Hello,

We are a start-up that supplies research labs with robots for studying how people respond to feelings shown on a face. We need an animatronic bust: a life-size adult head on a moving neck and an armless chest. Our first labs are waiting, so we want units in use soon, then about ten a year, with changes allowed between units. It is a middle-priced product, so spend where it shows in the face.

We supply the silicone skin. It weighs 0.3 kg, and its eyes are 60 mm apart. Labs also show the bust without it. We want seventeen powered axes across neck, jaw, eyes, lids, brows, nose and mouth corners. The head should turn 50° each way, nod and tilt 25° each way, and swing through 60° in 0.6 s. The eyes should look 30° sideways and 25° up and down. A blink should close within 0.15 s, and the mouth should open 15 mm. The bust must see from its eyes and speak.

Without skin it should weigh under 7 kg and, at rest, fit within 670 mm high, 470 mm wide and 320 mm deep. It stands on a table in a heated room and runs from 24 V, drawing at most 160 W, with a computer on USB.

Visitors touch it. Where they can, it must survive 50 N on the forehead, and there it may be fixed to the bench. The front teeth may close with no more than 20 N. The head must not drop when power is cut. The operator needs a stop button within reach, and nothing may restart by itself. Labs repair it with hand tools.

We assemble in a small workshop. Our suppliers cover casting, machining, moulding, sheet metal, gears, springs, woodwork, several kinds of 3D printing, textiles and circuit boards.

Regards

---

## What the push and the head's weight ask

With the head level, the forehead lies 184 mm above the neck's pitch axis and 556 mm above the bench. A push of 50 N is therefore 50 × 0.184 = 9.2 N m at the neck and 50 × 0.556 = 27.8 N m at the bench.

I estimate the head with skin at 1.55 kg, centred 120 mm above the axis. At 30° it asks for 1.55 × 9.81 × 0.12 × 0.5 = 0.91 N m. Turning 60° in 0.6 s takes 4 × 1.047 / 0.6² = 11.6 rad/s². With about 0.015 kg m² that is 0.17 N m, at a top speed of 200°/s.

## Choices that set the layout

| Question | Taken | Rejected, and why |
|---|---|---|
| How the neck carries a push | Gimbal on ball bearings, servos beside it on pushrods | Joints stacked on servo shafts: 9.2 N m bends a 6 mm shaft to 9200 / 21.2 = 434 MPa |
| Where the face's servos sit | Thirteen 12 g micro servos in the head | Cables from the chest: thirteen 3 mm sheaths need a 12.7 mm bore for themselves, and every turn of the neck pulls on them |
| How it resists tipping | Light base, bolted down where visitors push | Free-standing ballast: 27.8 / (9.81 × 0.093) = 30 kg |
| Jaw servo | 0.64 N m | The neck's 3.4 N m type: 3.4 × 1.4 × 0.95 / 0.057 = 79 N at the front teeth |

## A neck that gives way before it breaks

Yaw comes first, then roll and pitch, which cross in one point. A hollow spindle turns in two 20 × 32 × 7 bearings, 20 mm apart. The push loads the upper one with 50 × 322.5 / 20 = 806 N, about a third of its static rating. The servo stands beside the spindle and drives it through 24 and 36 teeth. This leaves a 14 mm bore for the 10 mm harness.

The roll bearings are 25 mm apart and see 9.2 / 0.025 = 368 N. The 5 mm trunnions take that 3.5 mm from their seats: 368 × 3.5 / 12.3 = 105 MPa.

The pitch servo yields at 3.2 / 0.184 = 17 N on the forehead. The head then swings to a polyurethane bumper at 32°, 2° past the driven range. If the servo is limp, the bumper takes 9.2 / 0.017 = 541 N. The left pitch trunnion returns about 483 N of it, which bends it to 483 × 3.5 / 12.3 = 137 MPa. Some makers rate a 5 × 16 × 5 bearing below that load, so it is ordered with a static rating of at least 600 N. The bumper runs in a pocket that the yoke plate covers, so no finger reaches the stop.

Springs are to hold the head when power is off. At 30° forward the pitch spring pulls 87 N on a 15 mm lever, or 1.3 N m. At 30° of roll the stretched roll spring gives 32 N × 31 mm = 0.99 N m, less 0.03 N m from the slacker one. Against 0.91 N m that is too close while the head's weight is a guess.

## Torque, axis by axis

Peaks are stall values through the linkage. I allow a third of them continuously. Speeds are without load.

| Axis | Needs | Peak | Speed |
|---|---|---|---|
| Yaw | 0.17 N m | 3.4 × 1.5 × 0.95 = 4.8 N m | 267°/s |
| Roll, pitch | up to 0.91 N m before springs | 3.2 N m | 400°/s |
| Jaw | its own 0.1 kg and the skin | 0.76 N m | 286°/s |
| Eye pitch, eye yaw | friction | 0.19 and 0.14 N m | 700°/s |
| Lids | friction, skin | 0.12 N m | 824°/s |
| Brows | skin | 20 N | 76 mm/s |
| Nose, mouth corners | skin | 0.21 N m, or 9 and 7 N at the lever tips | 700°/s |

## Eyes, lids and brows in 60 mm of pitch

Both eyeballs, 28 mm across, turn on upright pins in one cradle, so one servo pitches both and each has its own for yaw. A camera sits behind each pupil. The lids pivot on the line through the eyes' centres and clear the balls by 0.5 mm. One servo a side works upper and lower lid together. Each brow hangs on two slides 16 mm apart with 10 mm of travel, so it can rise or slant.

## Processes for ten a year

No piece justifies a mould. Printing takes the sculpted shapes, and flat plates take the loads.

| Pieces | Material | Process, and what it asks |
|---|---|---|
| Chest shells | PA12 | Sintered; 4 mm walls. The two shrink unequally, so screws and spigots have 0.8 mm of play |
| Servo carriers, eye frame, cradle, small links, throat | PA12 | Sintered; bearing seats that matter are reamed |
| Face, skull, chin, eyeballs, lids, teeth, gums | Resin | Printed for a smooth surface; shells 2.5 mm |
| Decks, yoke plates, servo plate, fork cheeks, turret plate, nut bars | Aluminium 6061-T6 | Laser-cut; flat, with threads in faces and edges |
| Jaw bracket, connector panel, levers, flat links | Aluminium 5052-H32 | Laser-cut; the first two bent |
| Base plate | Steel S235 | Laser-cut, zinc plated; its weight lies low |
| Columns | Aluminium 6061-T6 | Sawn bar, tapped |
| Yaw housing, spindle, spacers | Aluminium 6061-T6 | Turned; bearing seats finished together |
| Gimbal cross, stop block | Aluminium 6061-T6 | Milled; bores from several sides |
| Trunnions; bushes; bench pads | Stainless 303; brass; free-cutting steel | Turned |
| Yaw pinion; wheel | Brass C360; acetal | Hobbed |
| Brow bars | Acrylic | Laser-cut |
| Springs | Spring steel | Coiled |
| Boards | FR4 | Etched and assembled |

Servos, bearings, ball links, cameras, converters and the fabric duct round the neck are bought.

## Power, stop and harness

With everything stalled the servos draw 3 × 7.4 × 3.5 + 6 × (1.2 + 13 × 0.7) = 140 W, or about 155 W ahead of the converters, if these are 90 % efficient. The stop button, in its own box on a 2 m lead, drops a relay that feeds both servo rails. Only a reset button pulls it in again. The controller keeps its supply, reads the neck's positions and ramps from there.

The harness is tied in chest, turret and head. It passes over the cross in a slack bow that allows full roll and pitch. Rubber edging lines its opening in each head deck.

## Building and repairing it

The base, with its boards and columns, is built first. The complete neck drops onto its deck, and the yaw servo slides into mesh from behind. Jaw, main deck, eye unit and brow unit follow as sub-assemblies. Shells go on last: four screws free the face, three the rear skull. The pitch and jaw servos come out backward on their common plate.

Two of these sub-assemblies are also spare units, and we stock one of each. The spare neck runs from yaw housing to yoke plates, with its bearings pressed in and the roll, pitch and jaw servos, harness and sleeve in place; the yaw servo is not part of it. The spare eye cradle has its bushes, eyes, cameras and lids fitted. A lab reaches either by undoing the screwed sub-assemblies in reverse order. To free the cradle, it also pulls the lids' two outer pins out of the eye frame with pliers; they are pressed in, and stand 2 mm out of the lids' cranks.

## Check against the brief

- **Seventeen axes, vision, voice:** met; three neck, one jaw and thirteen face drives, two cameras, a loudspeaker.
- **Eyes 60 mm apart:** met.
- **Head movement:** met; 60° of turn (50° asked), 30° of nod and tilt (25°) each way. The 0.6 s swing is to be tested with skin.
- **Eyes:** met; 35° sideways (30° asked), 30° up and down (25°).
- **Blink:** from wide open, 60° / 824°/s = 0.07 s without load; to be tested with skin.
- **Mouth:** met without skin; 20° lowers the front teeth by 18 mm (15 mm asked). To be tested with skin.
- **Mass:** 6.2 kg, estimated; to be weighed.
- **Size:** met; about 599 × 420 × 274 mm with the stop plug in, within 670 × 470 × 320 mm.
- **24 V, USB:** met.
- **160 W:** to be tested. The servos' 155 W at stall leaves only 5 W for relay and logic.
- **50 N push:** to be tested with the base bolted down. The trunnions' 137 MPa stays below the 205 MPa or so at which stainless 303 yields, and the pitch bearings are rated for at least 600 N against 483 N; the base plate, the resin face and its nylon carriers are not calculated, and must be before release. The front bolts share 27.8 / 0.142 = 196 N. Standing free, it tips at 10 to 12 N.
- **Bite:** met at the front teeth in a steady bite, 0.64 × 1.4 × 0.95 / 0.057 = 15 N of 20 N. A fast close strikes harder: it is to be measured, and the jaw slowed if it passes 20 N. At the back teeth it reaches about 23 N.
- **Head on power loss:** it should not drop, but may settle some degrees from where it was left. To be tested, once the roll springs are matched to the weighed head.
- **Stop and restart:** met; the button has a 2 m lead, and the relay stays off until reset.
- **Hand tools:** met for servos, boards and shells, which are screwed on. Pressed bearings and bonded bushes have to come back to the workshop. So that a lab need not wait for that, we stock the neck and the eye cradle as spare units with these fitted; the stock costs money. Their exchange with hand tools is to be tried before the first delivery.
- **Cost:** not costed; it needs quotes, and a price limit from the buyer.
- **Units soon:** not shown; suppliers' lead times have to be asked.
- **Heated room:** chest and skull are vented; warmth under the skin is to be measured in long use.

Three more weak spots stay open. The opening chin presses back the front of the neck sleeve, so the wire is cut out there; the bare cloth's life has to be found by cycling the jaw. No servo has a brake; if the matched springs let the head drop, the neck needs one. If both eyes jam while looking aside, their rods load each cradle pin with 26 × 76 / 18.4 = 107 N in a short nylon saddle. Acting 4.05 mm off the saddle's middle, that presses its edge with 107 / (3 × 3.7) × (1 + 6 × 4.05 / 3.7) = 73 MPa, and PA12 bears about 48 MPa. The controller stops a stalled face servo only after half a second, so the eye frame needs longer or metal saddles, and this case needs a test.

design.py (build123d, millimetres) builds the pieces and their assembly, and ends with product, the parts list, where each made piece names the folder of its shop programs. Part 1 of 4:

FILE: design.py
"""Animatronic bust for emotional interaction, skin removed: seventeen servo axes in neck, jaw, eyes, lids, brows, nose and mouth."""
import functools
import math

from build123d import *


# The head's frame has its origin where the neck's three axes meet; x is across, -y forward and z up.
NECK_Z = 372  # that point above the bench
HEAD_TURN, HEAD_LIFT = 20, 12
BENCH = Location()
TURRET = Pos(0, 0, NECK_Z) * Rot(0, 0, HEAD_TURN)
HEAD = TURRET * Rot(-HEAD_LIFT, 0, 0)

# ---------------------------------------------------------------- outer shapes
# Rows: z, half width, y of the front, y where it is widest, y of the back, fullness in front and behind (2: an ellipse).
# Relief: a line or field (x, z) on the right half of the front, how wide it fades out, and how far it stands forward.
SKULL_ROWS = [
    (56, 63, -77, -22, 66, 2.6, 2.4),
    (72, 67, -79, -20, 76, 2.7, 2.4),
    (88, 70, -80, -18, 85, 2.9, 2.3),
    (104, 73, -80, -16, 92, 3.1, 2.3),
    (120, 74, -80, -15, 96, 3.2, 2.3),
    (136, 74, -81, -14, 98, 3.2, 2.3),
    (152, 73, -83, -13, 98, 3.1, 2.3),
    (168, 71, -84, -12, 94, 3.0, 2.3),
    (184, 66, -82, -12, 86, 2.8, 2.2),
    (199, 57, -73, -11, 72, 2.5, 2.2),
    (211, 45, -60, -10, 55, 2.3, 2.1),
    (220, 31, -44, -9, 35, 2.1, 2.0),
    (225, 17, -27, -8, 15, 2.0, 2.0),
    (227, 2, -10, -8, -6, 2.0, 2.0),
]
FACE_RELIEF = [
    ([(0, 157), (40, 157)], 10, 1.5),  # brow ridge
    ([(20, 136), (25, 141), (34, 139), (35, 129), (28, 125), (21, 129), (20, 136)], 10, -4.5),  # eye socket
    ([(0, 130), (2, 122), (3, 114), (0, 112), (0, 130)], 8.5, 6.5),  # bridge of the nose
    ([(0, 112), (3, 110), (4, 98), (0, 96), (0, 112)], 9, 5),  # nose
    ([(9, 108), (14, 102), (15, 96), (9, 95), (9, 108)], 4.5, 1.8),  # wing of the nose
    ([(0, 110), (8, 109), (13, 106), (16, 102), (17, 97), (15, 94), (0, 94), (0, 110)], 2, 1),  # its rounded edge
    ([(18, 130), (38, 130), (38.5, 114), (37, 106), (31, 98), (22, 89.5), (21, 95), (20, 102), (16.5, 108), (15.5, 112), (18, 118), (18, 130)], 1.8, -1.8),  # hollow for the cheek pad
    ([(48, 110), (38, 93), (28, 85)], 12, 1.2),  # cheekbone
    ([(60, 60), (61, 93), (67, 126)], 4, 1.5),  # edge between cheek and side
    ([(0, 77), (4, 79.5), (9, 81), (16, 79.5), (22, 74.5), (23, 71.5), (0, 71.5), (0, 77)], 2, 1.6),  # upper lip
    ([(0, 79), (10, 81), (22, 78)], 7, 2),  # roll of the lip
    ([(0, 87), (0, 83)], 4, -1.2),  # groove above the lip
    ([(21, 71), (22, 71)], 1.8, -0.7),  # dimple at its corner
]
CHIN_ROWS = [
    (2, 3, -52, -49, -46, 2.0, 2.0),
    (4, 13, -61, -46, -32, 2.1, 2.0),
    (9, 22, -67, -42, -20, 2.2, 2.0),
    (17, 31, -70, -38, -10, 2.2, 2.0),
    (26, 40, -70, -34, -4, 2.0, 2.0),
    (35, 48, -69, -31, 0, 1.9, 2.0),
    (44, 54, -69, -29, 2, 1.9, 2.0),
    (54, 58, -70, -28, 4, 2.0, 2.0),
]
CHIN_RELIEF = [([(0, 56), (20, 56), (15, 22), (9, 15), (0, 13), (0, 56)], 3.2, 1.8)]  # flat of the chin
CHEST_ROWS = [
    (-8, 184, -121, 20, 128, 2.25, 2.6),
    (25, 195, -123, 20, 130, 2.42, 2.6),
    (58, 202, -121, 22, 132, 2.55, 2.6),
    (90, 208, -114, 24, 134, 2.6, 2.7),
    (122, 222, -104, 26, 135, 2.5, 2.9),
    (154, 231, -92, 28, 134, 2.4, 3.0),
    (184, 230, -79, 32, 131, 2.3, 3.0),
    (210, 217, -66, 38, 126, 2.2, 2.8),
    (232, 195, -55, 48, 124, 2.1, 2.8),
    (252, 165, -46, 52, 114, 2.0, 2.7),
    (271, 128, -42, 46, 98, 2.0, 2.3),
    (288, 98, -39, 36, 82, 2.0, 2.1),
    (302, 70, -36, 26, 66, 2.0, 2.0),
    (313, 48, -34, 20, 50, 2.0, 2.0),
    (326, 36, -26, 18, 40, 2.0, 2.0),
]
CHEST_RELIEF = [
    ([(42, 218), (78, 222)], 22, 7),  # inner end of the collarbone
    ([(90, 226), (165, 226)], 20, 4),  # collarbone
    ([(80, 252), (112, 250)], 18, -4),  # hollow above it
    ([(0, 246), (0, 226)], 20, -4),  # notch between the collarbones
    ([(40, 285), (22, 240)], 22, 4),  # neck muscle
    ([(70, 175), (100, 170)], 26, -3),  # hollow under the collarbone
    ([(58, 125), (110, 115), (120, 55), (58, 40), (58, 125)], 44, 7),  # breast
    ([(0, 130), (0, 0)], 24, -3),  # breastbone
    ([(136, 182), (156, 142), (186, 88)], 24, -4),  # furrow between breast and shoulder
    ([(178, 190), (200, 130)], 28, 7),  # shoulder
]
COLLAR_R, COLLAR_Z, COLLAR_BLEND, COLLAR_EDGE = 60.5, 320, 6, 1.5


def row_at(rows, s):
    """The row at s (0 to 1) on a smooth curve through all rows."""
    k = min(int(s * (len(rows) - 1)), len(rows) - 2)
    t, b, c = s * (len(rows) - 1) - k, rows[k], rows[k + 1]
    a = rows[k - 1] if k else [2 * p - q for p, q in zip(b, c)]
    d = rows[k + 2] if k + 2 < len(rows) else [2 * q - p for p, q in zip(b, c)]
    return [q + t * (r - p + t * (2 * p - 5 * q + 4 * r - w + t * (3 * (q - r) + w - p))) / 2 for p, q, r, w in zip(a, b, c, d)]


def distance(x, z, outline):
    """How far (x, z) lies from a line of points, or outside a field: a line that ends where it starts."""
    sides, gaps = list(zip(outline, outline[1:])), []
    if outline[0] == outline[-1] and sum((a[1] > z) != (b[1] > z) and x < a[0] + (z - a[1]) * (b[0] - a[0]) / (b[1] - a[1]) for a, b in sides) % 2:
        return 0
    for (ax, az), (bx, bz) in sides:
        t = min(max(((x - ax) * (bx - ax) + (z - az) * (bz - az)) / ((bx - ax) ** 2 + (bz - az) ** 2), 0), 1)
        gaps.append(math.hypot(x - ax - t * (bx - ax), z - az - t * (bz - az)))
    return min(gaps)


def outline_point(row, turn, collar):
    """The point of a row's outline at turn (0 in front, pi behind); with collar, blended into the neck's cylinder."""
    z, half, front, widest, back, full_front, full_back = row
    depth, full = (widest - front, full_front) if turn < math.pi / 2 else (back - widest, full_back)
    size = (abs(math.sin(turn)) ** full + abs(math.cos(turn)) ** full) ** (-1 / full)
    way = Vector(half * math.sin(turn), -depth * math.cos(turn)) * size
    reach, way = way.length, way.normalized()
    if collar:
        neck = math.sqrt(collar**2 - (widest * way.X) ** 2) - widest * way.Y
        reach = (reach + neck + math.hypot(reach - neck, COLLAR_BLEND)) / 2
    return Vector(0, widest, z) + way * reach


def skin_points(rows, relief, wall, levels, spokes, crowd, collar=0):
    """The right half of a sculpted body as rings of points, wall inside its surface. crowd draws the points toward the front."""
    rings = []
    for i in range(levels + 1):
        s, ring = i / levels, []
        row, below, above = (row_at(rows, min(max(s + step, 0), 1)) for step in (0, -0.002, 0.002))
        for j in range(spokes + 1):
            turn = math.pi * j / spokes - crowd * math.sin(math.pi * j / spokes)
            point = outline_point(row, turn, collar)
            along = outline_point(row, turn + 0.002, collar) - outline_point(row, turn - 0.002, collar)
            out = along.cross(outline_point(above, turn, collar) - outline_point(below, turn, collar)).normalized()
            forward = 0
            for line, fade, high in relief:
                right, left = (math.exp(-((distance(side * point.X + 1e-6, point.Z, line) / fade) ** 2)) for side in (1, -1))
                forward += high * (right if min(line)[0] == 0 else right + left)
            ring.append(point - out * wall - Vector(0, forward * min(max(math.cos(turn), 0) * 3, 1), 0))
        if i in (0, levels):
            ring = [Vector(p.X, p.Y, ring[spokes // 2].Z) for p in ring]
        rings.append(ring)
    return rings


def lofted(rings):
    """The solid through half rings and their mirror images."""
    whole = [[*ring[::-1], *(Vector(-p.X, p.Y, p.Z) for p in ring[1:-1])] for ring in rings]
    return Solid.make_loft([Wire([Edge.make_spline(ring, periodic=True, parameters=list(range(len(ring) + 1)))]) for ring in whole])


# ---------------------------------------------------------------- sizes of the shells
SKULL_WALL, CHEST_WALL, LAP, SEAM_GAP = 2.5, 4, 4, 0.3
FACE_EDGE_Z, SKULL_SEAM_Y, CHEST_SEAM_Y, CHEST_FOOT_Z = 62, -10, 20, 1
SHOULDER_X, SHOULDER_TAPER = 205, 0.055  # the shoulder's flat, which leans out toward the back
CHEST_WELLS, CHEST_WELL_D, NEST_ANGLE = [(193, 204), (69, 293)], 7.5, 40
CHEST_SEAT_Y, CHEST_SPIGOT_D = CHEST_SEAM_Y - LAP - 5, 11  # where the screws' heads bear, and the spigots that locate the shells at the collar
CHEST_PLAY, CHEST_SLOT = 0.8, 0.8  # the shells shrink unequally: play round screws (ISO 273 coarse) and spigots, and so much more across the shoulders
WELL_FOOT_D, WELL_FOOT_L = CHEST_WELL_D + 0.3, 10  # each well widens at its foot, where the head floats as far as the shank
CHIN_TOP_Z, CHIN_BACK = 49, [(-32, 50), (-43, 26), (-55, 0)]  # with the jaw open, its rear edge clears the fork and the stop block at every pitch
EYE_OPENING_D, EYE_OPENING_TOP, SOCKET_Y = 34.4, 150.3, -72
BROW_WINDOW = [(16, 153.5, 5), (46, 153.5, 3.5), (46, 172, 1.5), (16, 172, 5)]
TEMPLE_WINDOW = [(48.8, 171, 2), (55.5, 171, 2), (58, 160, 8), (65, 150, 2), (65, 139, 1), (55.4, 136), (55.4, 129.5), (50.6, 129.5), (50.6, 139), (48.8, 141)]
TEMPLE_SEAM, TEMPLE_SEAM_W = [(-64, 145), (-46, 156), (-15, 160)], 0.7  # y and z of the line that runs back from that window, drawn as a groove
NOSTRIL = [(2.2, 91.5), (6, 94.5, 2), (8.6, 94), (7.8, 102, 10), (8.4, 110.5, 2), (2.2, 111)]
THREAD_HOLE, THREAD_HOLE_D = (11.2, 90.5), 1.2  # beside each nostril
CHEEK_SLOT_AT, CHEEK_SLOT_RISE, CHEEK_SLOT = (43, 78.5), 29, (19.5, 1.6)
CHEEK_SLOT_Y, CHEEK_SLOT_LEAN, CHEEK_SLOT_BEVEL = -66.5, 0.35, 14  # it starts behind the wall, falls back with the cheek, and widens outward
TEMPLE_WELL, CHEEK_WELL, FACE_WELL_D, FACE_SEAT_Y = (55.6, 179.7), (56.5, 71.3), 5.8, -44
SKULL_LUGS = [(49, 31), (-49, 31), (0, 62)]
SLEEVE_Z, SLEEVE_PITCH, SLEEVE_RIDGE_R, SLEEVE_FOLD_R, SLEEVE_WALL, CUFF_T = 15, 29.5, 54.5, 48, 1, 2
SLEEVE_RISE, SLEEVE_RISE_AT, SLEEVE_WIRE = 13, 15, 1.4  # its turns ride up in front, most so many degrees to the right, and the wire stands out as a bead
PLEATS, PLEAT_PITCH = 4, 4  # spare turns lie closed up inside the collar, and open as the head tilts
HEM_R, HEM_ROLL, HEM_T, HEM_TAB = 55.5, 0.8, 2.6, 9  # behind, the hem is rolled over a half turn of the wire; it is doubled to a tab on each yoke plate
HEM_SCREWS = [(11, 14), (-11, 14)]
BARE_Y, BARE_DEPTH, BARE_FADE = -15, 25, 4  # ahead of this y and so far under the hem the wire is cut out, its ends curled and taped: the chin presses back only cloth

# ---------------------------------------------------------------- bought servos: origin on the shaft under the lugs, body toward +x
MICRO_BODY, MICRO_W, MICRO_DEPTH, MICRO_HOLES, MICRO_LUG, MICRO_FACE = (-6, 17), 12, 17, (-8.5, 19.5), 2, 15  # 9 g size
SERVO_BODY, SERVO_W, SERVO_DEPTH, SERVO_LUG, SERVO_FACE = (-10, 30), 20, 27, 3, 16  # standard size
SERVO_HOLES = [(x, y) for x in (-14, 34) for y in (-5, 5)]  # standard servo pattern, 48 x 10
MICRO_BOOT, SERVO_BOOT = (1.2, 3.6, -14.5), (3, 4.6, -23.5)  # where the lead leaves the end wall by the shaft: how far it stands out, its width, its z
ARM_SHORT, ARM_MID, ARM_LONG = 8, 11.5, 15  # holes in a micro servo's arm
ARM_INNER, ARM_OUTER, DISC_HOLES = 15, 20, [(7, 0), (0, 7), (-7, 0), (0, -7)]  # holes in a standard servo's arm and disc
LONG_ARM, STANDARD_ARM = (ARM_SHORT, ARM_MID, ARM_LONG), [(ARM_INNER, 0), (ARM_OUTER, 0)]
MICRO_ARM_T, ARM_T, DISC_T = 3, 4, 3
BALL_HALF, LINK_T, LINK_EYE, LINK_PLAY = 3, 2, 3.3, 0.15  # half a link ball's width; flat links on their shoulder screws
RUN, BOND = 0.3, 0.2  # play in a printed hole: where something runs, and where it is glued
NUT_FLATS, LID_NUT_H, LOCK_NUT_H = {2: 4, 3: 5.5}, 1.6, 4  # ISO 4032 and ISO 10511

# ---------------------------------------------------------------- harness
BUNDLE_D, HARNESS_POST, POST_D, TIE_W, TIE_T = 10, 30, 6.3, 3.6, 1  # the neck's cables are tied to a column, and to a post on the turret and one in the head
COLUMN_TIE_Z, TURRET_POST, HEAD_POST = 110, (15, 27), (0.5, 4)
MAIN_WAY, UPPER_WAY, GROMMET_WALL = ((-23, -4), (-10, 44), 5), ((-36, 36), (-13, -1), 4), 0.8  # openings in the decks: x, y, corner radius

# ---------------------------------------------------------------- base and yaw drive, above the bench
TIGHT, LEAD_IN = 0.02, 0.4  # press fits, and the chamfer at their mouths
BASE_Z, BASE_T, PLATE_T, DECK_T = 4, 3, 5, 3
BASE_TOP = BASE_Z + BASE_T
BASE_OUTLINE = [(70, -104, 60), (150, -60, 50), (172, 15, 60), (150, 82, 40), (80, 112, 20)]
FEET = [(70, -88), (153, 20), (92, 93)]
BENCH_NUTS, CLINCH_NUT = [(88, -70), (88, 72)], (6, 8.7, 0.9, 11, 4)  # M6, for bolts through a bench; thread, shank and its length, body and its height
PAD_D, PAD_BORE, PAD_SPIGOT, FOOT_SQUEEZE = 18, 6.6, 1.8, 0.2  # a steel pad under each nut meets the bench once the bolt has squeezed the feet so far
FRONT_LUG, REAR_LUG = (110, -68), (118, 82)
COLUMNS, COLUMN_D, NECK_DECK_Z = [(48, -12), (48, 60)], 16, 247
NECK_DECK_TOP = NECK_DECK_Z + PLATE_T
MODULE, WHEEL_TEETH, PINION_TEETH, BACKLASH, WHEEL_T, PINION_T, WHEEL_BORE, PINION_BORE = 1.5, 36, 24, 0.15, 12, 9, 20.1, 6
GEAR_SPAN, GEAR_Z = MODULE * (WHEEL_TEETH + PINION_TEETH) / 2, NECK_DECK_TOP + SERVO_FACE
YAW_BEARING, YAW_BEARING_Z = (20, 32, 7), (230, 250)  # 6804
HOUSING_D, HOUSING_HOLES = 38, [(16 * i, 16 * j) for i in (1, -1) for j in (1, -1)]
TURRET_R, TURRET_HOLES = 47, [(i * x, y) for x, y in ((11, 10.5), (7, -18.5)) for i in (1, -1)]
WHEEL_SLEEVE, SLEEVE_HOLE, DOWEL_D, DOWEL_L, TURRET_DOWELS = (3.2, 6, WHEEL_T), 6.2, 3, 22, [(19, 0), (-19, 0)]  # the screws clamp on steel sleeves, and dowels carry the torque
DOWEL_SLOT = 1  # in the turret plate the second dowel stands in a slot, so much longer than wide, that points at the first
DISC_D, PINION_SKIRT, SLIP = 21, 1.5, 0.04  # the pinion is centred on the rim of the servo's disc; play of a reamed or bored slip fit
SPINDLE_BORE, SPINDLE_MOUTH = 14, 17  # the harness twists in it, so both mouths are flared
PANEL_Y, PANEL_W, PANEL_H, PANEL_T, PANEL_FOOT, PANEL_SCREWS = 112, 150, 66, 2, 20, [(-70, 98), (70, 98)]
SPEAKER_AT, INLET_AT, USB_AT, SWITCH_AT, STOP_AT, RESET_AT = (-46, 42), (-8, 55), (-8, 29), (17, 42), (48, 29), (48, 55)
SOCKET_D, SOCKET_DEPTH, SOCKET_PROUD, PLUG_L = 16, 16, 7, 34  # GX16 sockets, and a push button on the same thread
STOP_BOX_AT, STOP_BOX = (-90, 250), (68, 52)  # it lies where the operator sits; width and height
SPEAKER_HOLES = [(SPEAKER_AT[0] + 16 * i, SPEAKER_AT[1] + 16 * i) for i in (1, -1)]
MAIN_BOARD_AT, MAIN_BOARD, MAIN_BOARD_HOLES = (-106, 8), (92, 92), [(42 * i, 42 * j) for i in (1, -1) for j in (1, -1)]
CONVERTERS_AT, HUB_AT, MODULE_EARS = [(100, -24), (100, 30)], (0, -62), 33
BOARD_T, BOARD_CORNER, STANDOFF = 1.6, 2, 6
MAIN_SOCKETS = {"supply": (31, 33), "face in": (38, 11), "neck in": (38, 0), "neck out": (38, -14), "stop": (-28, 38), "reset": (-17, 38), "data": (0, -14),
                "yaw": (13, -36), "roll": (22, -36), "pitch": (31, -36), "usb": (-25, -44)}  # from the board's middle
SUPPLY_PADS = 5.5  # between the pads of the supply's socket, Mini-Fit Jr. 5566

# ---------------------------------------------------------------- neck, about the point where its axes meet
TURRET_Z = GEAR_Z + WHEEL_T - NECK_Z
TURRET_TOP = TURRET_Z + PLATE_T
CHEEK_Y, CHEEK_W, CHEEK_T, CHEEK_SCREW_X = (14, -8), 32, 6, 10  # inner faces of the rear and the front cheek
CROSS_T, TRUNNION_SEAT, COLLAR_T, CROSS_LUG = 12, 5.5, 1, 9
GIMBAL_BEARING, JAW_BEARING, FLANGE_T, HUB_R = (5, 16, 5, 18), (5, 11, 5, 12.5), 1, 12  # F625 and F685, flange inward: bore, outside, width, flange
GIMBAL_BORE, JAW_BORE = (size[1] - TIGHT / 2 for size in (GIMBAL_BEARING, JAW_BEARING))  # N7
NECK_RANGE, NECK_STOP = 30, 32  # roll and pitch: how far they are driven, and where they land on their bumpers
STOP_ARM, STOP_PIN, STOP_SEAT, BUMPER_D, BUMPER_L = 20, (6, 12), 5, 14, 6  # the bumpers sit on pins that are pressed so deep
PITCH_STOP_ARM, STOP_BLOCK_R, STOP_BLOCK_T, POCKET_DEPTH, BLOCK_SCREW_Y, BLOCK_THREAD = 17, 26.5, 6.6, 5.5, 19.5, 7  # the pitch bumper runs in a pocket
SPRING_X, SPRING_FOOT_X, SPRING_HEAD_Y = 29, 37, -4  # the balance springs' posts: on the cross, on the turret, and in the head, whose weight lies forward
POST_SHORT, POST_LONG, POST_THREAD = 6, 16, (4, 5)  # from a post's seat to its eye; M4 x 5
ROLL_SPRING, PITCH_SPRING = (1.5, 14, 24, 56), (1.8, 12, 17, 47)  # wire, outside, coils, free length: 1.1 and 5.9 N/mm, which balance the head with its skin on
NECK_ROD = 42  # between the balls of the roll and pitch rods
ROLL_ARM_Y = CHEEK_Y[0] + CHEEK_T + SERVO_FACE  # the roll rod hangs under its servo's arm, close to the rear bearing
ROLL_FACE_Y, PITCH_FACE_X = ROLL_ARM_Y - ARM_T - 2 * BALL_HALF, 32  # where the lugs of the cross bear on the balls

# ---------------------------------------------------------------- head frame and jaw
YOKE_X, YOKE_Y, YOKE_SCREWS_Y = 44, (-21, 25), (-15, 2, 19)  # inner face, front and back edge
YOKE_OUT, YOKE_FOOT = YOKE_X + PLATE_T, 19  # outer face; half width of the foot, which covers the stop block's pocket at every pitch
MAIN_DECK_Z = 85
MAIN_DECK_TOP = MAIN_DECK_Z + PLATE_T
SERVO_PLATE_X, SERVO_PLATE_SCREWS_Y, TIES = PITCH_FACE_X - SERVO_FACE - PLATE_T, (-10, -4), [(12.5, 57.5), (20.5, 57.5)]
JAW_PIVOT, JAW_PIN, JAW_SERVO = (0, 68), (4, 93), (44, 73)  # both screws of its rod stand clear above the deck
JAW_X, JAW_WEB_Z, JAW_T, JAW_BEND_R, CHIN_SCREWS = PITCH_FACE_X + 2 * BALL_HALF, 35, 3, 4, [(10, -44), (-10, -44)]
SPACERS, SPACER_LOW, SPACER_HIGH, FRAME_T = [(56, 8), (22, 56)], 18, 35, 4
FRAME_Z = MAIN_DECK_TOP + SPACER_LOW
FRAME_TOP = FRAME_Z + FRAME_T
UPPER_DECK_Z = FRAME_TOP + SPACER_HIGH
UPPER_DECK_TOP = UPPER_DECK_Z + DECK_T
SERVO_BOARD_AT, SERVO_BOARD, SERVO_BOARD_HOLES = (0, 28), (72, 56), [(32 * i, 24 * j) for i in (1, -1) for j in (1, -1)]
HEAD_SOCKETS = [(x, y) for y in (-19, -7) for x in range(-24, 25, 8)]  # fourteen servo sockets, from the board's middle
HEAD_POWER, HEAD_DATA, JAW_SOCKET = (-17, 20), (17, 22), 10
BRIDGE_Y, BRIDGE_EARS, BRIDGE_H = -27, 23, 6  # the cameras' USB bridge, under the upper deck
# Teeth from the middle out: width, thickness, how far the edge stands back from the bite.
TEETH = [(7.6, 4.5, 0), (5.8, 4.2, 0.6), (6.2, 5.2, 0.4), (5.6, 6, 1), (5.6, 6.4, 1.6), (7.6, 7.4, 2.2), (7.4, 7.4, 2.8)]
UPPER_ARCH, LOWER_ARCH = (25, 36, -59), (23.5, 34, -57)  # half width, depth, y of the front teeth
UPPER_BITE_Z, LOWER_BITE_Z, GUM_TOP_Z, GUM_SCREWS = 51.5, 50, 65, [(0, -32), (0, -24)]
THROAT_Y, THROAT_W, THROAT_Z, THROAT_T, PALATE_T = -20, 62, 45, 1.5, 2.5

# ---------------------------------------------------------------- eyes and lids
EYE_X, EYE_Y, EYE_Z, EYE_R, IRIS_D, IRIS_RIM_D, PUPIL_D, GAZE = 30, -66, 134, 14, 12, 13.6, 4.6, 9
LID_R, LID_T, UPPER_LID, LOWER_LID = 14.5, 1.5, (32, 118), (-110, -32)  # angles above the line of sight
EAR_R, EAR_BORE, LOWER_EAR, UPPER_EAR = 3.2, 3.1, (14.5, 16.4), (16.7, 18.4)  # the lids' ears, from the eye's centre
LID_POST_X, LID_POST_W, LID_POST_TOP, LID_FACE_X = (48.7, 51.2), 7.2, 1.8, 54.5  # the outer posts; behind the pin their top edge lies under the crank's bridge
LID_CRANK_R, LID_CRANK_LEAN, LID_ARM_LEAN = 12, 40, 25  # crank and servo arm lean back, so that a blink brings the crank upright, still inside the face
LID_BRIDGE, LID_BRIDGE_R = (96, 130), (4, 8)  # it joins the upper lid to its crank, over the post
LID_PIN_X, LINK_BOSS = 14.6, (7.6, 3)  # where the outer pin starts, from the eye's centre; round the nut of a link's screw: diameter, thickness
PIN_D, BROW_ROD_D, EYE_BUSH, CRADLE_BUSH = 2, 3, (2 + SLIP, 3, 6), (3 + SLIP, 4, 4.2)  # the bushes are turned and reamed brass tube: bore, outside, length
EYE_BUSH_SEAT, CRADLE_BUSH_SEAT = EYE_BUSH[1] - 2 * TIGHT, CRADLE_BUSH[1] + BOND  # the bare cradle's own bushes are bonded in, on a rod that lines them up
CRADLE_PIN, CRADLE_PIN_X, CLAMP_SLIT = (3, 12), 3.3, 0.4  # the cap clamps both pins in the centre post
KNUCKLE_D, KNUCKLE_L, KNUCKLE_EYE, CLEVIS, CLEVIS_PIN = 5.2, 5, 1.55, (4, 1.7, 3, 11), 1.5  # an M2 clevis: diameter, slot, where its thread starts and ends
LID_LEVER_R, LID_LEVER_ANGLE, LID_SERVO = 15.5, -120, (-28, 119)
CRADLE_X, CRADLE_FACE_X, POST_X, CAP_T = (7.3, 11.3), 10.3, 7, 4
YAW_SERVO_Y, PITCH_SERVO_Y = 8, 38

# ---------------------------------------------------------------- brows, nose and mouth corners
BROW_X, BROW_Y, BROW_Z, BROW_TRAVEL = (22.5, 38.5), -63.5, 160, 10
BROW_LIFT = {1: -5, -1: 0}
BROW_LINK_D, BROW_LINK_FRONT, BROW_SLOT_Z, BROW_SERVO_OFFSET, BROW_FACE_Y = 5.6, 6, 12, 7.1, -57.5
BROW_SHELF_Z, BROW_SCREWS = (183, 188), [(25, -19), (-25, -19)]
NOSE_SERVO, NOSE_LEVER = (6.5, -59, 101), 22.5
MOUTH_PIVOT, MOUTH_LEVER, MOUTH_SPLAY, LEVER_T = (31.5, -40.5, 73.7), 29, 26, 2
CARRIER_SCREWS, CARRIER_T = [(47, -31), (56, -25)], 5


# ---------------------------------------------------------------- features
ADD, CUT = Mode.ADD, Mode.SUBTRACT
CLEAR, CLOSE_M3 = {2.5: 2.9, 3: 3.4, 4: 4.5, 5: 5.5}, 3.2  # clearance holes, ISO 273
PITCH, RUN_OUT = {2: 0.4, 2.5: 0.45, 3: 0.5, 4: 0.7, 5: 0.8, 16: 1}, 3  # of metric threads; a blind hole is drilled so many pitches deeper
ON_BASE = (Align.CENTER, Align.CENTER, Align.MIN)


def across(axis, at):
    """The sketch plane square to an axis: (y, z) on x, (x, z) on y and (x, y) on z."""
    return {"x": Plane.YZ.offset(at), "y": Plane.XZ.offset(-at), "z": Plane.XY.offset(at)}[axis]


def pulled(sketch, axis, span, mode):
    extrude(sketch, span[1] - span[0], dir={"x": (1, 0, 0), "y": (0, 1, 0), "z": (0, 0, 1)}[axis], mode=mode)


def prism(axis, corners, span, mode=ADD):
    """Extrudes an outline along an axis over span; a corner's third number is its radius."""
    with BuildSketch() as flat:
        Polygon(*[c[:2] for c in corners], align=None)
        for c in corners:
            if len(c) > 2:
                fillet(flat.vertices().sort_by_distance((*c[:2], 0))[0], c[2])
    pulled(across(axis, span[0]) * flat.sketch, axis, span, mode)


def boss(axis, places, d, span, mode=ADD):
    with BuildSketch(across(axis, span[0])) as circles:
        with Locations(*places):
            Circle(d / 2)
    pulled(circles.sketch, axis, span, mode)


def bore(axis, places, d, span):
    boss(axis, places, d, span, CUT)


def tapped(axis, places, d, mouth, depth):
    """Blind threads from mouth, depth along the axis or against it, with the core hole that runs on below them."""
    bore(axis, places, d, sorted((mouth, mouth + depth)))
    bore(axis, places, d - PITCH[d], sorted((mouth, mouth + depth + math.copysign(RUN_OUT * PITCH[d], depth))))


def lead_in(axis, places, d, mouth):
    """Chamfers the mouths of bores in the face at mouth."""
    with BuildPart(mode=Mode.PRIVATE) as cones:
        turned([(0, -LEAD_IN), (d / 2, -LEAD_IN), (d / 2 + LEAD_IN, 0), (d / 2, LEAD_IN), (0, LEAD_IN)])
    with Locations(*[across(axis, mouth) * Pos(place) for place in places]):
        add(cones.part, mode=CUT)


def bar(axis, a, b, width, span, mode=ADD):
    """A round-ended bar from a to b."""
    with BuildSketch(across(axis, span[0])) as slot:
        SlotCenterPoint(((a[0] + b[0]) / 2, (a[1] + b[1]) / 2), b, width)
    pulled(slot.sketch, axis, span, mode)


def block(x, y, z, mode=ADD):
    with Locations((sum(x) / 2, sum(y) / 2, sum(z) / 2)):
        Box(abs(x[1] - x[0]), abs(y[1] - y[0]), abs(z[1] - z[0]), mode=mode)


def turned(profile, mode=ADD):
    """Revolves (radius, z) corners about z."""
    with BuildSketch(Plane.XZ) as half:
        Polygon(*profile, align=None)
    revolve(half.sketch, Axis.Z, mode=mode)


def rectangle(x, y):
    return [(x[0], y[0]), (x[1], y[0]), (x[1], y[1]), (x[0], y[1])]


def rounded(x, y, radius):
    return [(*corner, radius) for corner in rectangle(x, y)]


def flipped(points):
    return [(-p[0], *p[1:]) for p in points]


def both(points):
    """Each point and its mirror image."""
    return [q for p in points for q in (p, *flipped([p]))]


def whole(half):
    """An outline from its right half."""
    return [*half, *flipped(half)[::-1]]


def about(centre, points):
    return [(centre[0] + u, centre[1] + v) for u, v in points]


def polar(radius, angle):
    return radius * math.cos(math.radians(angle)), radius * math.sin(math.radians(angle))


def around(size, middle=0):
    return middle - size / 2, middle + size / 2


def hexagon(flats):
    return [polar(flats / math.sqrt(3), 60 * k) for k in range(6)]


# ---------------------------------------------------------------- chest
@functools.cache
def chest_body(wall):
    """The chest, wall inside its surface, with the flats of the shoulders."""
    flats = [(SHOULDER_X - wall + SHOULDER_TAPER * y, y) for y in (-200, 200)]
    with BuildPart() as body:
        add(lofted(skin_points(CHEST_ROWS, CHEST_RELIEF, wall, 42, 40, 0, COLLAR_R)))
        prism("z", whole(flats), (-20, 350) if wall else (CHEST_FOOT_Z, COLLAR_Z), Mode.INTERSECT)
    return body.part


def chest_half(side):
    """The bare front (-1) or rear (1) shell's solid, not yet hollowed. The seam runs forward as it rises into the collar."""
    seam = [(CHEST_SEAM_Y, -30), (CHEST_SEAM_Y, COLLAR_Z - 18), (CHEST_SEAM_Y - 16, COLLAR_Z + 4)]
    with BuildPart() as half:
        add(chest_body(0))
        prism("x", [*((y + (side > 0) * SEAM_GAP, z) for y, z in seam), (200 * side, COLLAR_Z + 4), (200 * side, -30)], (-250, 250), Mode.INTERSECT)
    return half.part


def chest_lap(wall, play):
    with BuildPart() as lap:
        add(chest_body(wall))
        block((-250, 250), (CHEST_SEAM_Y - LAP - play, CHEST_SEAM_Y + 3), (CHEST_FOOT_Z + 2 - play, COLLAR_Z - 40 + play), Mode.INTERSECT)
    return lap.part


def collar_rim(shell):
    return shell.faces().filter_by(Plane.XY).sort_by(Axis.Z)[-1].edges().filter_by(GeomType.BSPLINE)


def nested(shell):
    """A chest shell's own frame is the printer's, whose room it only fits aslant."""
    with BuildPart() as aslant:
        with Locations(Rot(0, 0, -NEST_ANGLE)):
            add(shell)
    return aslant.part


def make_front_chest():
    wells, lugs = both(CHEST_WELLS), both([FRONT_LUG])
    with BuildPart() as hollow:
        add(chest_body(CHEST_WALL))
        bore("y", wells, 15, (-80, CHEST_SEAM_Y + 5))
        for x, y in lugs:
            bar("z", (x, y), (x, y - 60), 14, (BASE_TOP, BASE_TOP + 12), CUT)
    with BuildPart() as shell:
        add(chest_half(-1))
        add(hollow.part, mode=CUT)
        add(chest_lap(CHEST_WALL / 2 - 0.15, SEAM_GAP), mode=CUT)  # rebate for the rear shell's lip
        bore("y", wells, CHEST_WELL_D, (-100, CHEST_SEAT_Y))
        for d, span in ((WELL_FOOT_D, (CHEST_SEAT_Y - WELL_FOOT_L, CHEST_SEAT_Y)), (4 + CHEST_PLAY, (CHEST_SEAT_Y, CHEST_SEAM_Y + 1))):  # round at the collar, slotted at the shoulders
            bore("y", wells[2:], d, span)
            for x, z in wells[:2]:
                bar("y", *((end, z) for end in around(CHEST_SLOT, x)), d, span, CUT)
        bore("y", wells[2:], CHEST_SPIGOT_D + CHEST_PLAY, (CHEST_SEAM_Y - LAP - SEAM_GAP, CHEST_SEAM_Y + 1))  # sockets for the rear shell's spigots
        bore("z", lugs, 5, (BASE_TOP, BASE_TOP + 9))
        fillet(collar_rim(shell), COLLAR_EDGE)
    return nested(shell.part)


def make_rear_chest():
    wells, lugs, window = both(CHEST_WELLS), both([REAR_LUG]), (around(PANEL_W - 10), (BASE_TOP + 8, BASE_TOP + PANEL_H - 4))
    with BuildPart() as hollow:
        add(chest_body(CHEST_WALL))
        bore("y", wells, 12, (CHEST_SEAM_Y - 10, 140))
        for x, y in lugs:
            bar("z", (x, y), (x, y + 50), 14, (BASE_TOP, BASE_TOP + 12), CUT)
        prism("y", rounded(around(PANEL_W - 4), (window[1][0] - 3, window[1][1] + 3), 8), (PANEL_Y + 0.5, 150), CUT)
    with BuildPart() as shell:
        add(chest_half(1))
        add(chest_lap(CHEST_WALL / 2 + 0.15, 0))
        add(hollow.part, mode=CUT)
        boss("y", wells, CHEST_SPIGOT_D, (CHEST_SEAM_Y - LAP - SEAM_GAP, CHEST_SEAM_Y + 2))
        prism("y", rounded(*window, 5), (PANEL_Y - 5, 150), CUT)  # window for the connector panel
        bore("y", wells, 5, (CHEST_SEAM_Y - LAP - 1, CHEST_SEAM_Y + 6))
        bore("z", lugs, 5, (BASE_TOP, BASE_TOP + 9))
        fillet(collar_rim(shell), COLLAR_EDGE)
    return nested(shell.part)


# ---------------------------------------------------------------- base and yaw drive
MODULE_HOLES = [(x + s * MODULE_EARS, y) for x, y in (*CONVERTERS_AT, HUB_AT) for s in (1, -1)]
BASE_TAPPED = [*about(MAIN_BOARD_AT, MAIN_BOARD_HOLES), *MODULE_HOLES, *PANEL_SCREWS]
YAW_SERVO_HOLES = about((0, GEAR_SPAN), SERVO_HOLES)


def make_base_plate():
    with BuildPart() as plate:
        prism("z", whole(BASE_OUTLINE), (0, BASE_T))
        bore("z", both(COLUMNS), CLEAR[5], (0, BASE_T))
        bore("z", both([FRONT_LUG, REAR_LUG]), CLEAR[4], (0, BASE_T))
        bore("z", BASE_TAPPED, 3, (0, BASE_T))
        bore("z", both(BENCH_NUTS), CLINCH_NUT[1], (0, BASE_T))
        for x in (-24, -12, 0, 12, 24):  # air comes in here and leaves round the collar
            bar("z", (x, -16), (x, 44), 5, (0, BASE_T), CUT)
    return plate.part


PAD_H, PAD_SPIGOT_R = BASE_Z - FOOT_SQUEEZE, CLINCH_NUT[1] / 2 - 0.05
PAD_PROFILE = [(PAD_SPIGOT_R - 0.3, PAD_SPIGOT), (PAD_SPIGOT_R, PAD_SPIGOT - 0.3), (PAD_SPIGOT_R, 0), (PAD_D / 2 - 0.3, 0), (PAD_D / 2, -0.3), (PAD_D / 2, -PAD_H)]


def make_bench_pad():
    """Its spigot is glued into the nut's hole from below. A bench bolt clamps nut, plate and pad in one line, and bends nothing."""
    with BuildPart() as pad:
        turned([(PAD_BORE / 2, PAD_SPIGOT), *PAD_PROFILE, (PAD_BORE / 2, -PAD_H)])
    return pad.part


COLUMN_L, COLUMN_THREAD = NECK_DECK_Z - BASE_TOP, 15


def make_column():
    with BuildPart() as column:
        Cylinder(COLUMN_D / 2, COLUMN_L, align=ON_BASE)
        tapped("z", [(0, 0)], 5, 0, COLUMN_THREAD)
        tapped("z", [(0, 0)], 5, COLUMN_L, -COLUMN_THREAD)
    return column.part


def make_neck_deck():
    with BuildPart() as deck:
        prism("z", whole([(34, -32, 12), (57, -20, 6), (57, 69, 8)]), (0, PLATE_T))
        bore("z", [(0, 0)], HOUSING_D + 0.2, (0, PLATE_T))
        bore("z", HOUSING_HOLES, CLEAR[3], (0, PLATE_T))
        bore("z", both(COLUMNS), CLEAR[5], (0, PLATE_T))
        prism("z", rounded((SERVO_BODY[0] - 0.3, SERVO_BODY[1] + 0.3), (GEAR_SPAN - SERVO_W / 2 - 0.5, 80), 0.5), (0, PLATE_T), CUT)  # the yaw servo slides into mesh from behind
        bore("z", YAW_SERVO_HOLES, CLEAR[3], (0, PLATE_T))
    return deck.part


NUT_BAR_HOLES = [(0, y) for _, y in SERVO_HOLES[:2]]


def make_nut_bar():
    """Lies on a lug of the yaw servo, whose bolts come from below."""
    with BuildPart() as nut_bar:
        bar("z", *NUT_BAR_HOLES, 7, (0, PLATE_T))
        bore("z", NUT_BAR_HOLES, 3, (0, PLATE_T))
    return nut_bar.part


# Turned profiles: (radius, z). The housing's origin is under its flange, the spindle's under the wheel.
HOUSING_SEAT = (YAW_BEARING_Z[0] - NECK_DECK_TOP, YAW_BEARING_Z[1] + YAW_BEARING[2] - NECK_DECK_TOP)
HOUSING_BORE_R, HOUSING_GROOVE, HOUSING_TOP = (YAW_BEARING[1] - TIGHT) / 2, 33.7, HOUSING_SEAT[1] + 4  # groove: DIN 472 for a 32 mm bore
HOUSING_INSIDE = [(HOUSING_BORE_R + 0.5, HOUSING_TOP), (HOUSING_BORE_R, HOUSING_TOP - 0.5), (HOUSING_BORE_R, HOUSING_SEAT[0]), (14.5, HOUSING_SEAT[0]), (14.5, HOUSING_SEAT[0] - 3)]
HOUSING_OUTSIDE = [(HOUSING_D / 2 - 0.5, HOUSING_SEAT[0] - 3), (HOUSING_D / 2, HOUSING_SEAT[0] - 2.5), (HOUSING_D / 2, 0), (25.5, 0), (25.5, PLATE_T), (HOUSING_D / 2, PLATE_T), (HOUSING_D / 2, HOUSING_TOP)]
SPINDLE_SHOULDER, CIRCLIP_Z = YAW_BEARING_Z[1] + YAW_BEARING[2] - GEAR_Z, YAW_BEARING_Z[0] - GEAR_Z
CIRCLIP_T, CIRCLIP_SLOT, CIRCLIP_GROOVE = 1.2, 1.3, 19  # DIN 471 for a 20 mm shaft
SPINDLE_R, SPINDLE_END, SPINDLE_TOP = (YAW_BEARING[0] + TIGHT / 2) / 2, CIRCLIP_Z - 4, WHEEL_T + PLATE_T - 1
SPINDLE_JOURNAL = [(SPINDLE_R - 0.5, SPINDLE_END), (SPINDLE_R, SPINDLE_END + 0.5), (SPINDLE_R, SPINDLE_SHOULDER), (11.8, SPINDLE_SHOULDER), (11.8, -PLATE_T), (24, -PLATE_T), (24, 0)]
SPINDLE_PILOT = [(10, 0), (10, SPINDLE_TOP - 0.5), (9.5, SPINDLE_TOP)]
BEARING_GAP = YAW_BEARING_Z[1] - YAW_BEARING_Z[0] - YAW_BEARING[2]
SPACER_RING, INNER_RING = (29, 31.9, BEARING_GAP), (20.1, 23.4, BEARING_GAP)  # between the outer rings and between the inner ones: bore, outside, length


def make_yaw_housing():
    with BuildPart() as housing:
        turned([*HOUSING_INSIDE, *HOUSING_OUTSIDE])
        bore("z", [(0, 0)], HOUSING_GROOVE, (HOUSING_SEAT[1], HOUSING_SEAT[1] + CIRCLIP_SLOT))
        bore("z", HOUSING_HOLES, 3, (0, PLATE_T))
    return housing.part


def make_yaw_spindle():
    with BuildPart() as spindle:
        inside, mouth = SPINDLE_BORE / 2, SPINDLE_MOUTH / 2
        turned([*SPINDLE_JOURNAL, *SPINDLE_PILOT, (mouth, SPINDLE_TOP), (inside, SPINDLE_TOP - mouth + inside), (inside, SPINDLE_END + mouth - inside), (mouth, SPINDLE_END)])
        turned(rectangle((CIRCLIP_GROOVE / 2, 11), (CIRCLIP_Z - CIRCLIP_SLOT, CIRCLIP_Z)), CUT)
        bore("z", TURRET_HOLES, 3, (-PLATE_T, 0))
        bore("z", TURRET_DOWELS, DOWEL_D - TIGHT, (-PLATE_T, 0))
    return spindle.part


def make_ring(inside, outside, length):
    with BuildPart() as ring:
        turned(rectangle((inside / 2, outside / 2), (0, length)))
    return ring.part


def make_bearing_spacer():
    return make_ring(*SPACER_RING)


def make_inner_spacer():
    """Takes the force past the balls when the spindle is pressed in against the lower inner ring."""
    return make_ring(*INNER_RING)


def spur(teeth, span):
    """Extrudes a 20 degree involute gear with a tooth on +x."""
    pitch = MODULE * teeth / 2
    base, root, tip = pitch * math.cos(math.radians(20)), pitch - 1.25 * MODULE, pitch + MODULE
    involute = lambda r: math.tan(a := math.acos(min(base / r, 1))) - a
    half = lambda r: math.degrees(math.pi / teeth / 2 - BACKLASH / pitch / 2 + involute(pitch) - involute(r))
    radii = [root + (tip - root) * k / 4 for k in range(5)]
    with BuildSketch() as face:
        with BuildLine():
            for k in range(teeth):
                rising, falling = ([polar(r, 360 * k / teeth + side * half(r)) for r in radii] for side in (-1, 1))
                Spline(*rising)
                Line(rising[-1], falling[-1])
                Spline(*falling[::-1])
                Line(falling[0], polar(root, 360 * (k + 1) / teeth - half(root)))
        make_face()
    pulled(across("z", span[0]) * face.sketch, "z", span, ADD)


def make_yaw_wheel():
    with BuildPart() as wheel:
        spur(WHEEL_TEETH, (0, WHEEL_T))
        bore("z", [(0, 0)], WHEEL_BORE, (0, WHEEL_T))
        bore("z", TURRET_HOLES, SLEEVE_HOLE, (0, WHEEL_T))
        bore("z", TURRET_DOWELS, DOWEL_D + SLIP, (0, WHEEL_T))
    return wheel.part


def make_yaw_pinion():
    with BuildPart() as pinion:
        spur(PINION_TEETH, (-PINION_SKIRT, PINION_T))
        bore("z", [(0, 0)], DISC_D + SLIP, (-PINION_SKIRT, 0))
        bore("z", [(0, 0)], PINION_BORE, (0, PINION_T))
        bore("z", DISC_HOLES, CLOSE_M3, (0, PINION_T))
    return pinion.part


def make_connector_panel():
    """Stands on the base with its outer face at y = 0."""
    grille = about(SPEAKER_AT, [(0, 0), *(polar(6, 60 * k) for k in range(6)), *(polar(12, 30 * k) for k in range(12))])
    low = lambda places: [(x, z - BASE_TOP) for x, z in places]
    with BuildPart() as panel:
        prism("x", [(-PANEL_FOOT, 0), (0, 0, 2 * PANEL_T), (0, PANEL_H), (-PANEL_T, PANEL_H), (-PANEL_T, PANEL_T, PANEL_T), (-PANEL_FOOT, PANEL_T)], around(PANEL_W))
        bore("z", [(x, y - PANEL_Y) for x, y in PANEL_SCREWS], CLEAR[3], (0, PANEL_T))
        for places, d in ((grille, 3.5), (SPEAKER_HOLES, CLEAR[3]), ([INLET_AT, USB_AT, STOP_AT, RESET_AT], SOCKET_D + 0.2)):
            bore("y", low(places), d, (-PANEL_T, 0))
        block(around(12.9, SWITCH_AT[0]), (-PANEL_T, 0), around(19.2, SWITCH_AT[1] - BASE_TOP), CUT)
    return panel.part


def board(size, holes):
    with BuildPart() as laminate:
        prism("z", rounded(around(size[0]), around(size[1]), BOARD_CORNER), (0, BOARD_T))
        bore("z", holes, CLOSE_M3, (0, BOARD_T))
    return laminate.part


def make_main_board():
    return board(MAIN_BOARD, MAIN_BOARD_HOLES)

def make_servo_board():
    return board(SERVO_BOARD, SERVO_BOARD_HOLES)


# ---------------------------------------------------------------- neck
CHEEK_SCREWS = [(i * CHEEK_SCREW_X, y + math.copysign(CHEEK_T / 2, y)) for y in CHEEK_Y for i in (1, -1)]
ROLL_SERVO_HOLES = [(y, -NECK_ROD - x) for x, y in SERVO_HOLES]
EDGE_THREAD, COUNTERSINK_D, SPRING_HOLES, SPRING_FEET = 8, 6.8, both([(SPRING_X, 0)]), both([(SPRING_FOOT_X, 0)])
ROLL_STOPS, PITCH_STOP, STOP_BORE = both([(STOP_ARM, 0)]), (0, PITCH_STOP_ARM), STOP_PIN[0] - TIGHT


def servo_window(place):
    """The window for a standard servo's case in a plate that is drawn flat, with a notch for the boot of its lead."""
    with BuildSketch(place) as window:
        with Locations((sum(SERVO_BODY) / 2, 0)):
            RectangleRounded(SERVO_BODY[1] - SERVO_BODY[0] + 0.6, SERVO_W + 0.6, 0.5)
        with Locations((SERVO_BODY[0], 0)):
            SlotOverall(2 * SERVO_BOOT[0] + 0.6, SERVO_BOOT[1] + 0.6)
    extrude(window.sketch, CHEEK_T, mode=CUT)


def make_turret_plate():
    with BuildPart() as plate:
        Cylinder(TURRET_R, PLATE_T, align=ON_BASE)
        bore("z", [(0, 0)], 20.2, (0, PLATE_T))
        bore("z", [*TURRET_HOLES, *CHEEK_SCREWS], CLEAR[3], (0, PLATE_T))
        bore("z", TURRET_DOWELS[:1], DOWEL_D + SLIP, (0, PLATE_T))
        bar("z", *about(TURRET_DOWELS[1], both([(DOWEL_SLOT / 2, 0)])), DOWEL_D + SLIP, (0, PLATE_T), CUT)
        bore("z", SPRING_FEET, POST_THREAD[0], (0, PLATE_T))
        bore("z", [TURRET_POST], 3, (0, PLATE_T))
        with Locations(*CHEEK_SCREWS):
            Cone(COUNTERSINK_D / 2, 1, COUNTERSINK_D / 2 - 1, align=ON_BASE, mode=CUT)
    return plate.part


def make_fork_cheek():
    """The roll bumpers land on the front one's shoulders."""
    run, fall = polar(1, NECK_STOP)
    shoulder = lambda x: (x, -(x * fall + BUMPER_D / 2) / run)
    with BuildPart() as cheek:
        prism("z", whole([(CHEEK_W / 2, TURRET_TOP), (*shoulder(CHEEK_W / 2), 1), (*shoulder(9), 2), (9, 0)]), (0, CHEEK_T))
        boss("z", [(0, 0)], 2 * HUB_R, (0, CHEEK_T))
        bore("z", [(0, 0)], GIMBAL_BORE, (0, CHEEK_T))
        for face in (0, CHEEK_T):
            lead_in("z", [(0, 0)], GIMBAL_BORE, face)
        servo_window(Plane((0, -NECK_ROD, 0), x_dir=(0, -1, 0), z_dir=(0, 0, 1)))
        bore("z", ROLL_SERVO_HOLES, 3, (0, CHEEK_T))
        tapped("y", both([(CHEEK_SCREW_X, CHEEK_T / 2)]), 3, TURRET_TOP, EDGE_THREAD)
    return cheek.part


CROSS_END, CROSS_SIDE, SEAT_DEPTH = YOKE_X - FLANGE_T - COLLAR_T, -CHEEK_Y[1] - FLANGE_T - COLLAR_T, TRUNNION_SEAT + 1
CROSS_HUB, WING_X, WING_Y, BAY_R = CHEEK_Y[0] - FLANGE_T - COLLAR_T, 7 - CROSS_END, BLOCK_SCREW_Y + 3.5, 3.5  # the wings at its left end carry the stop block
BLOCK_SCREWS = [(STOP_BLOCK_T / 2 - CROSS_END, side * BLOCK_SCREW_Y) for side in (1, -1)]
CROSS_OUTLINE = [
    (-CROSS_END, -WING_Y), (WING_X, -WING_Y), (WING_X, -CROSS_SIDE, BAY_R), (CROSS_END, -CROSS_SIDE), (CROSS_END, CROSS_SIDE), (PITCH_FACE_X, CROSS_SIDE, BAY_R),
    (PITCH_FACE_X, ARM_OUTER + 5), (PITCH_FACE_X - CROSS_LUG, ARM_OUTER + 5), (PITCH_FACE_X - CROSS_LUG, CROSS_SIDE, BAY_R),
    (CROSS_SIDE, CROSS_SIDE, BAY_R), (CROSS_SIDE, CROSS_HUB), (-CROSS_SIDE, CROSS_HUB), (-CROSS_SIDE, CROSS_SIDE, BAY_R), (-ARM_OUTER + 4.5, CROSS_SIDE, BAY_R),
    (-ARM_OUTER + 4.5, ROLL_FACE_Y), (-ARM_OUTER - 5.5, ROLL_FACE_Y), (-ARM_OUTER - 5.5, CROSS_SIDE, BAY_R), (WING_X, CROSS_SIDE, BAY_R), (WING_X, WING_Y), (-CROSS_END, WING_Y),
]
TRUNNION_D, TRUNNION_END = GIMBAL_BEARING[0], COLLAR_T + GIMBAL_BEARING[2]
SEAT_R, JOURNAL_R = (TRUNNION_D + TIGHT) / 2, (TRUNNION_D + TIGHT / 4) / 2  # pressed into the cross; k5 for the bearing
TRUNNION_PROFILE = [(SEAT_R - 0.3, -TRUNNION_SEAT), (SEAT_R, 0.3 - TRUNNION_SEAT), (SEAT_R, 0), (3.3, 0), (3.3, COLLAR_T),
                    (JOURNAL_R, COLLAR_T), (JOURNAL_R, TRUNNION_END - 0.3), (JOURNAL_R - 0.3, TRUNNION_END)]


def make_gimbal_cross():
    with BuildPart() as cross:
        prism("z", CROSS_OUTLINE, around(CROSS_T))
        bore("y", [(0, 0)], TRUNNION_D, (-CROSS_SIDE, CROSS_HUB))
        with BuildSketch() as seats:
            Polygon((CROSS_END, 0), (CROSS_END, TRUNNION_D / 2), (CROSS_END - SEAT_DEPTH, TRUNNION_D / 2), (CROSS_END - SEAT_DEPTH - 1.5, 0), align=None)
            mirror(about=Plane.YZ)
        revolve(seats.sketch, Axis.X, mode=CUT)
        for axis, mouth in (("x", CROSS_END), ("x", -CROSS_END), ("y", CROSS_HUB), ("y", -CROSS_SIDE)):
            lead_in(axis, [(0, 0)], TRUNNION_D, mouth)
        bore("y", ROLL_STOPS, STOP_BORE, (-CROSS_SIDE, STOP_SEAT + 1 - CROSS_SIDE))
        with Locations(*[(x, STOP_SEAT + 1 - CROSS_SIDE, z) for x, z in ROLL_STOPS]):
            Cone(STOP_BORE / 2, 0, 1.8, rotation=(-90, 0, 0), align=ON_BASE, mode=CUT)
        lead_in("y", ROLL_STOPS, STOP_BORE, -CROSS_SIDE)
        tapped("y", [(-ARM_OUTER, 0)], 3, ROLL_FACE_Y, -EDGE_THREAD)
        bore("x", [(ARM_OUTER, 0)], 3, (PITCH_FACE_X - CROSS_LUG, PITCH_FACE_X))
        bore("z", SPRING_HOLES, POST_THREAD[0], around(CROSS_T))
        bore("z", BLOCK_SCREWS, CLOSE_M3, around(CROSS_T))
    return cross.part


POCKET_W, POCKET_SWING = BUMPER_D + 2 * RUN, NECK_STOP - math.degrees(RUN / PITCH_STOP_ARM)


def make_stop_block():
    """Drawn flat about the pitch axis. The bumper lands on the ends of its pocket, which the left yoke plate closes: no finger gets between them."""
    with BuildPart() as stop:
        Cylinder(STOP_BLOCK_R, STOP_BLOCK_T, align=ON_BASE)
        block((-WING_Y, WING_Y), (CROSS_T / 2, STOP_BLOCK_R + 1), (0, STOP_BLOCK_T), Mode.INTERSECT)
        with BuildSketch(Plane.XY.offset(STOP_BLOCK_T)) as pocket:
            SlotArc(Edge.make_circle(PITCH_STOP_ARM, start_angle=90 - POCKET_SWING, end_angle=90 + POCKET_SWING), POCKET_W)
        extrude(pocket.sketch, POCKET_DEPTH, dir=(0, 0, -1), mode=CUT)
        tapped("y", both([(BLOCK_SCREW_Y, STOP_BLOCK_T / 2)]), 3, CROSS_T / 2, BLOCK_THREAD)
    return stop.part


def make_trunnion():
    with BuildPart() as trunnion:
        turned([(0, TRUNNION_PROFILE[0][1]), *TRUNNION_PROFILE, (0, TRUNNION_PROFILE[-1][1])])
    return trunnion.part


# The springs' hooks, above the bench: two balance the roll, and one over the cross the pitch.
HEAD_SPRING_HOLE = (-SPRING_X, SPRING_HEAD_Y)
SPRING_ENDS = [[(TURRET * Pos(*foot, TURRET_TOP + POST_SHORT)).position, (TURRET * Pos(*top, -CROSS_T / 2 - POST_SHORT)).position] for foot, top in zip(SPRING_FEET, SPRING_HOLES)]
SPRING_ENDS += [[(TURRET * Pos(-SPRING_X, 0, CROSS_T / 2 + POST_LONG)).position, (HEAD * Pos(*HEAD_SPRING_HOLE, MAIN_DECK_Z - POST_SHORT)).position]]
ROLL_SPRING_L, PITCH_SPRING_L = (round((q - p).length, 2) for p, q in SPRING_ENDS[1:])


def make_roll_spring():
    return make_ring(ROLL_SPRING[1] - 2 * ROLL_SPRING[0], ROLL_SPRING[1], ROLL_SPRING_L)


def make_pitch_spring():
    return make_ring(PITCH_SPRING[1] - 2 * PITCH_SPRING[0], PITCH_SPRING[1], PITCH_SPRING_L)


CUFF_TOP = TURRET_TOP + 2
PLEATS_TOP = CUFF_TOP + PLEATS * PLEAT_PITCH


def sleeve_ring(z, wall):
    """The duct's outline at z: it sags in folds between the turns of its wire, lies flat on the yoke plates and is pushed back under the chin."""
    ramp = lambda v, a, b: (t := min(max((v - a) / (b - a), 0), 1)) ** 2 * (3 - 2 * t)
    ring = []
    for angle in range(0, 360, 6):
        squash = 1 - 0.38 * min(polar(1, angle)[1], 0) ** 2 * ramp(z, -16, 14)
        in_head = Vector(0, polar(HEM_R, angle)[1] * squash, z).rotate(Axis.X, HEAD_LIFT)
        under_hem = SLEEVE_Z - in_head.Z
        wired = max(ramp(in_head.Y, BARE_Y, BARE_Y + BARE_FADE), ramp(under_hem, BARE_DEPTH, BARE_DEPTH + BARE_FADE))
        turns = (z - SLEEVE_RISE * min(polar(1, angle - SLEEVE_RISE_AT)[1], 0) ** 2) / SLEEVE_PITCH + 0.5 - angle / 360
        sag, drawn_up = (math.hypot(math.sin(math.pi * turns), 0.12) - 0.12) / 0.89, 1 - ramp(under_hem, 18, 44)
        crease = 1 - 2 * math.hypot(math.sin(math.radians(4.5 * angle) + z / 4.6 + 0.4 * math.sin(math.radians(3 * angle))), 0.3)  # creases of the cloth
        radius = SLEEVE_RIDGE_R + drawn_up * (HEM_R - SLEEVE_RIDGE_R) - sag * (SLEEVE_RIDGE_R - SLEEVE_FOLD_R) * (1 - drawn_up)
        radius += ramp(under_hem, 2, 10) * ((1.6 - 0.6 * drawn_up) * sag * crease + SLEEVE_WIRE * (wired * math.exp(-((5 * math.sin(math.pi * turns)) ** 2)) - 0.5))
        radius += (TURRET_R + (CUFF_T + SLEEVE_WALL) / 2 - radius) * (1 - ramp(z, PLEATS_TOP + 2, PLEATS_TOP + 11))
        roll = 0 if wall else wired * HEM_ROLL * (1 - ramp(under_hem, 1, 6))
        x, y = polar(radius - wall + roll, angle)
        flat = YOKE_OUT + 2 * RUN + SLEEVE_WALL - wall + roll + HEM_R / 8 * ramp(under_hem, 18, 44)
        ring.append(Vector(math.copysign((abs(x) + flat - math.hypot(abs(x) - flat, RUN)) / 2, x), y * squash, z))
    return Wire([Edge.make_spline(ring, periodic=True, parameters=list(range(len(ring) + 1)))])
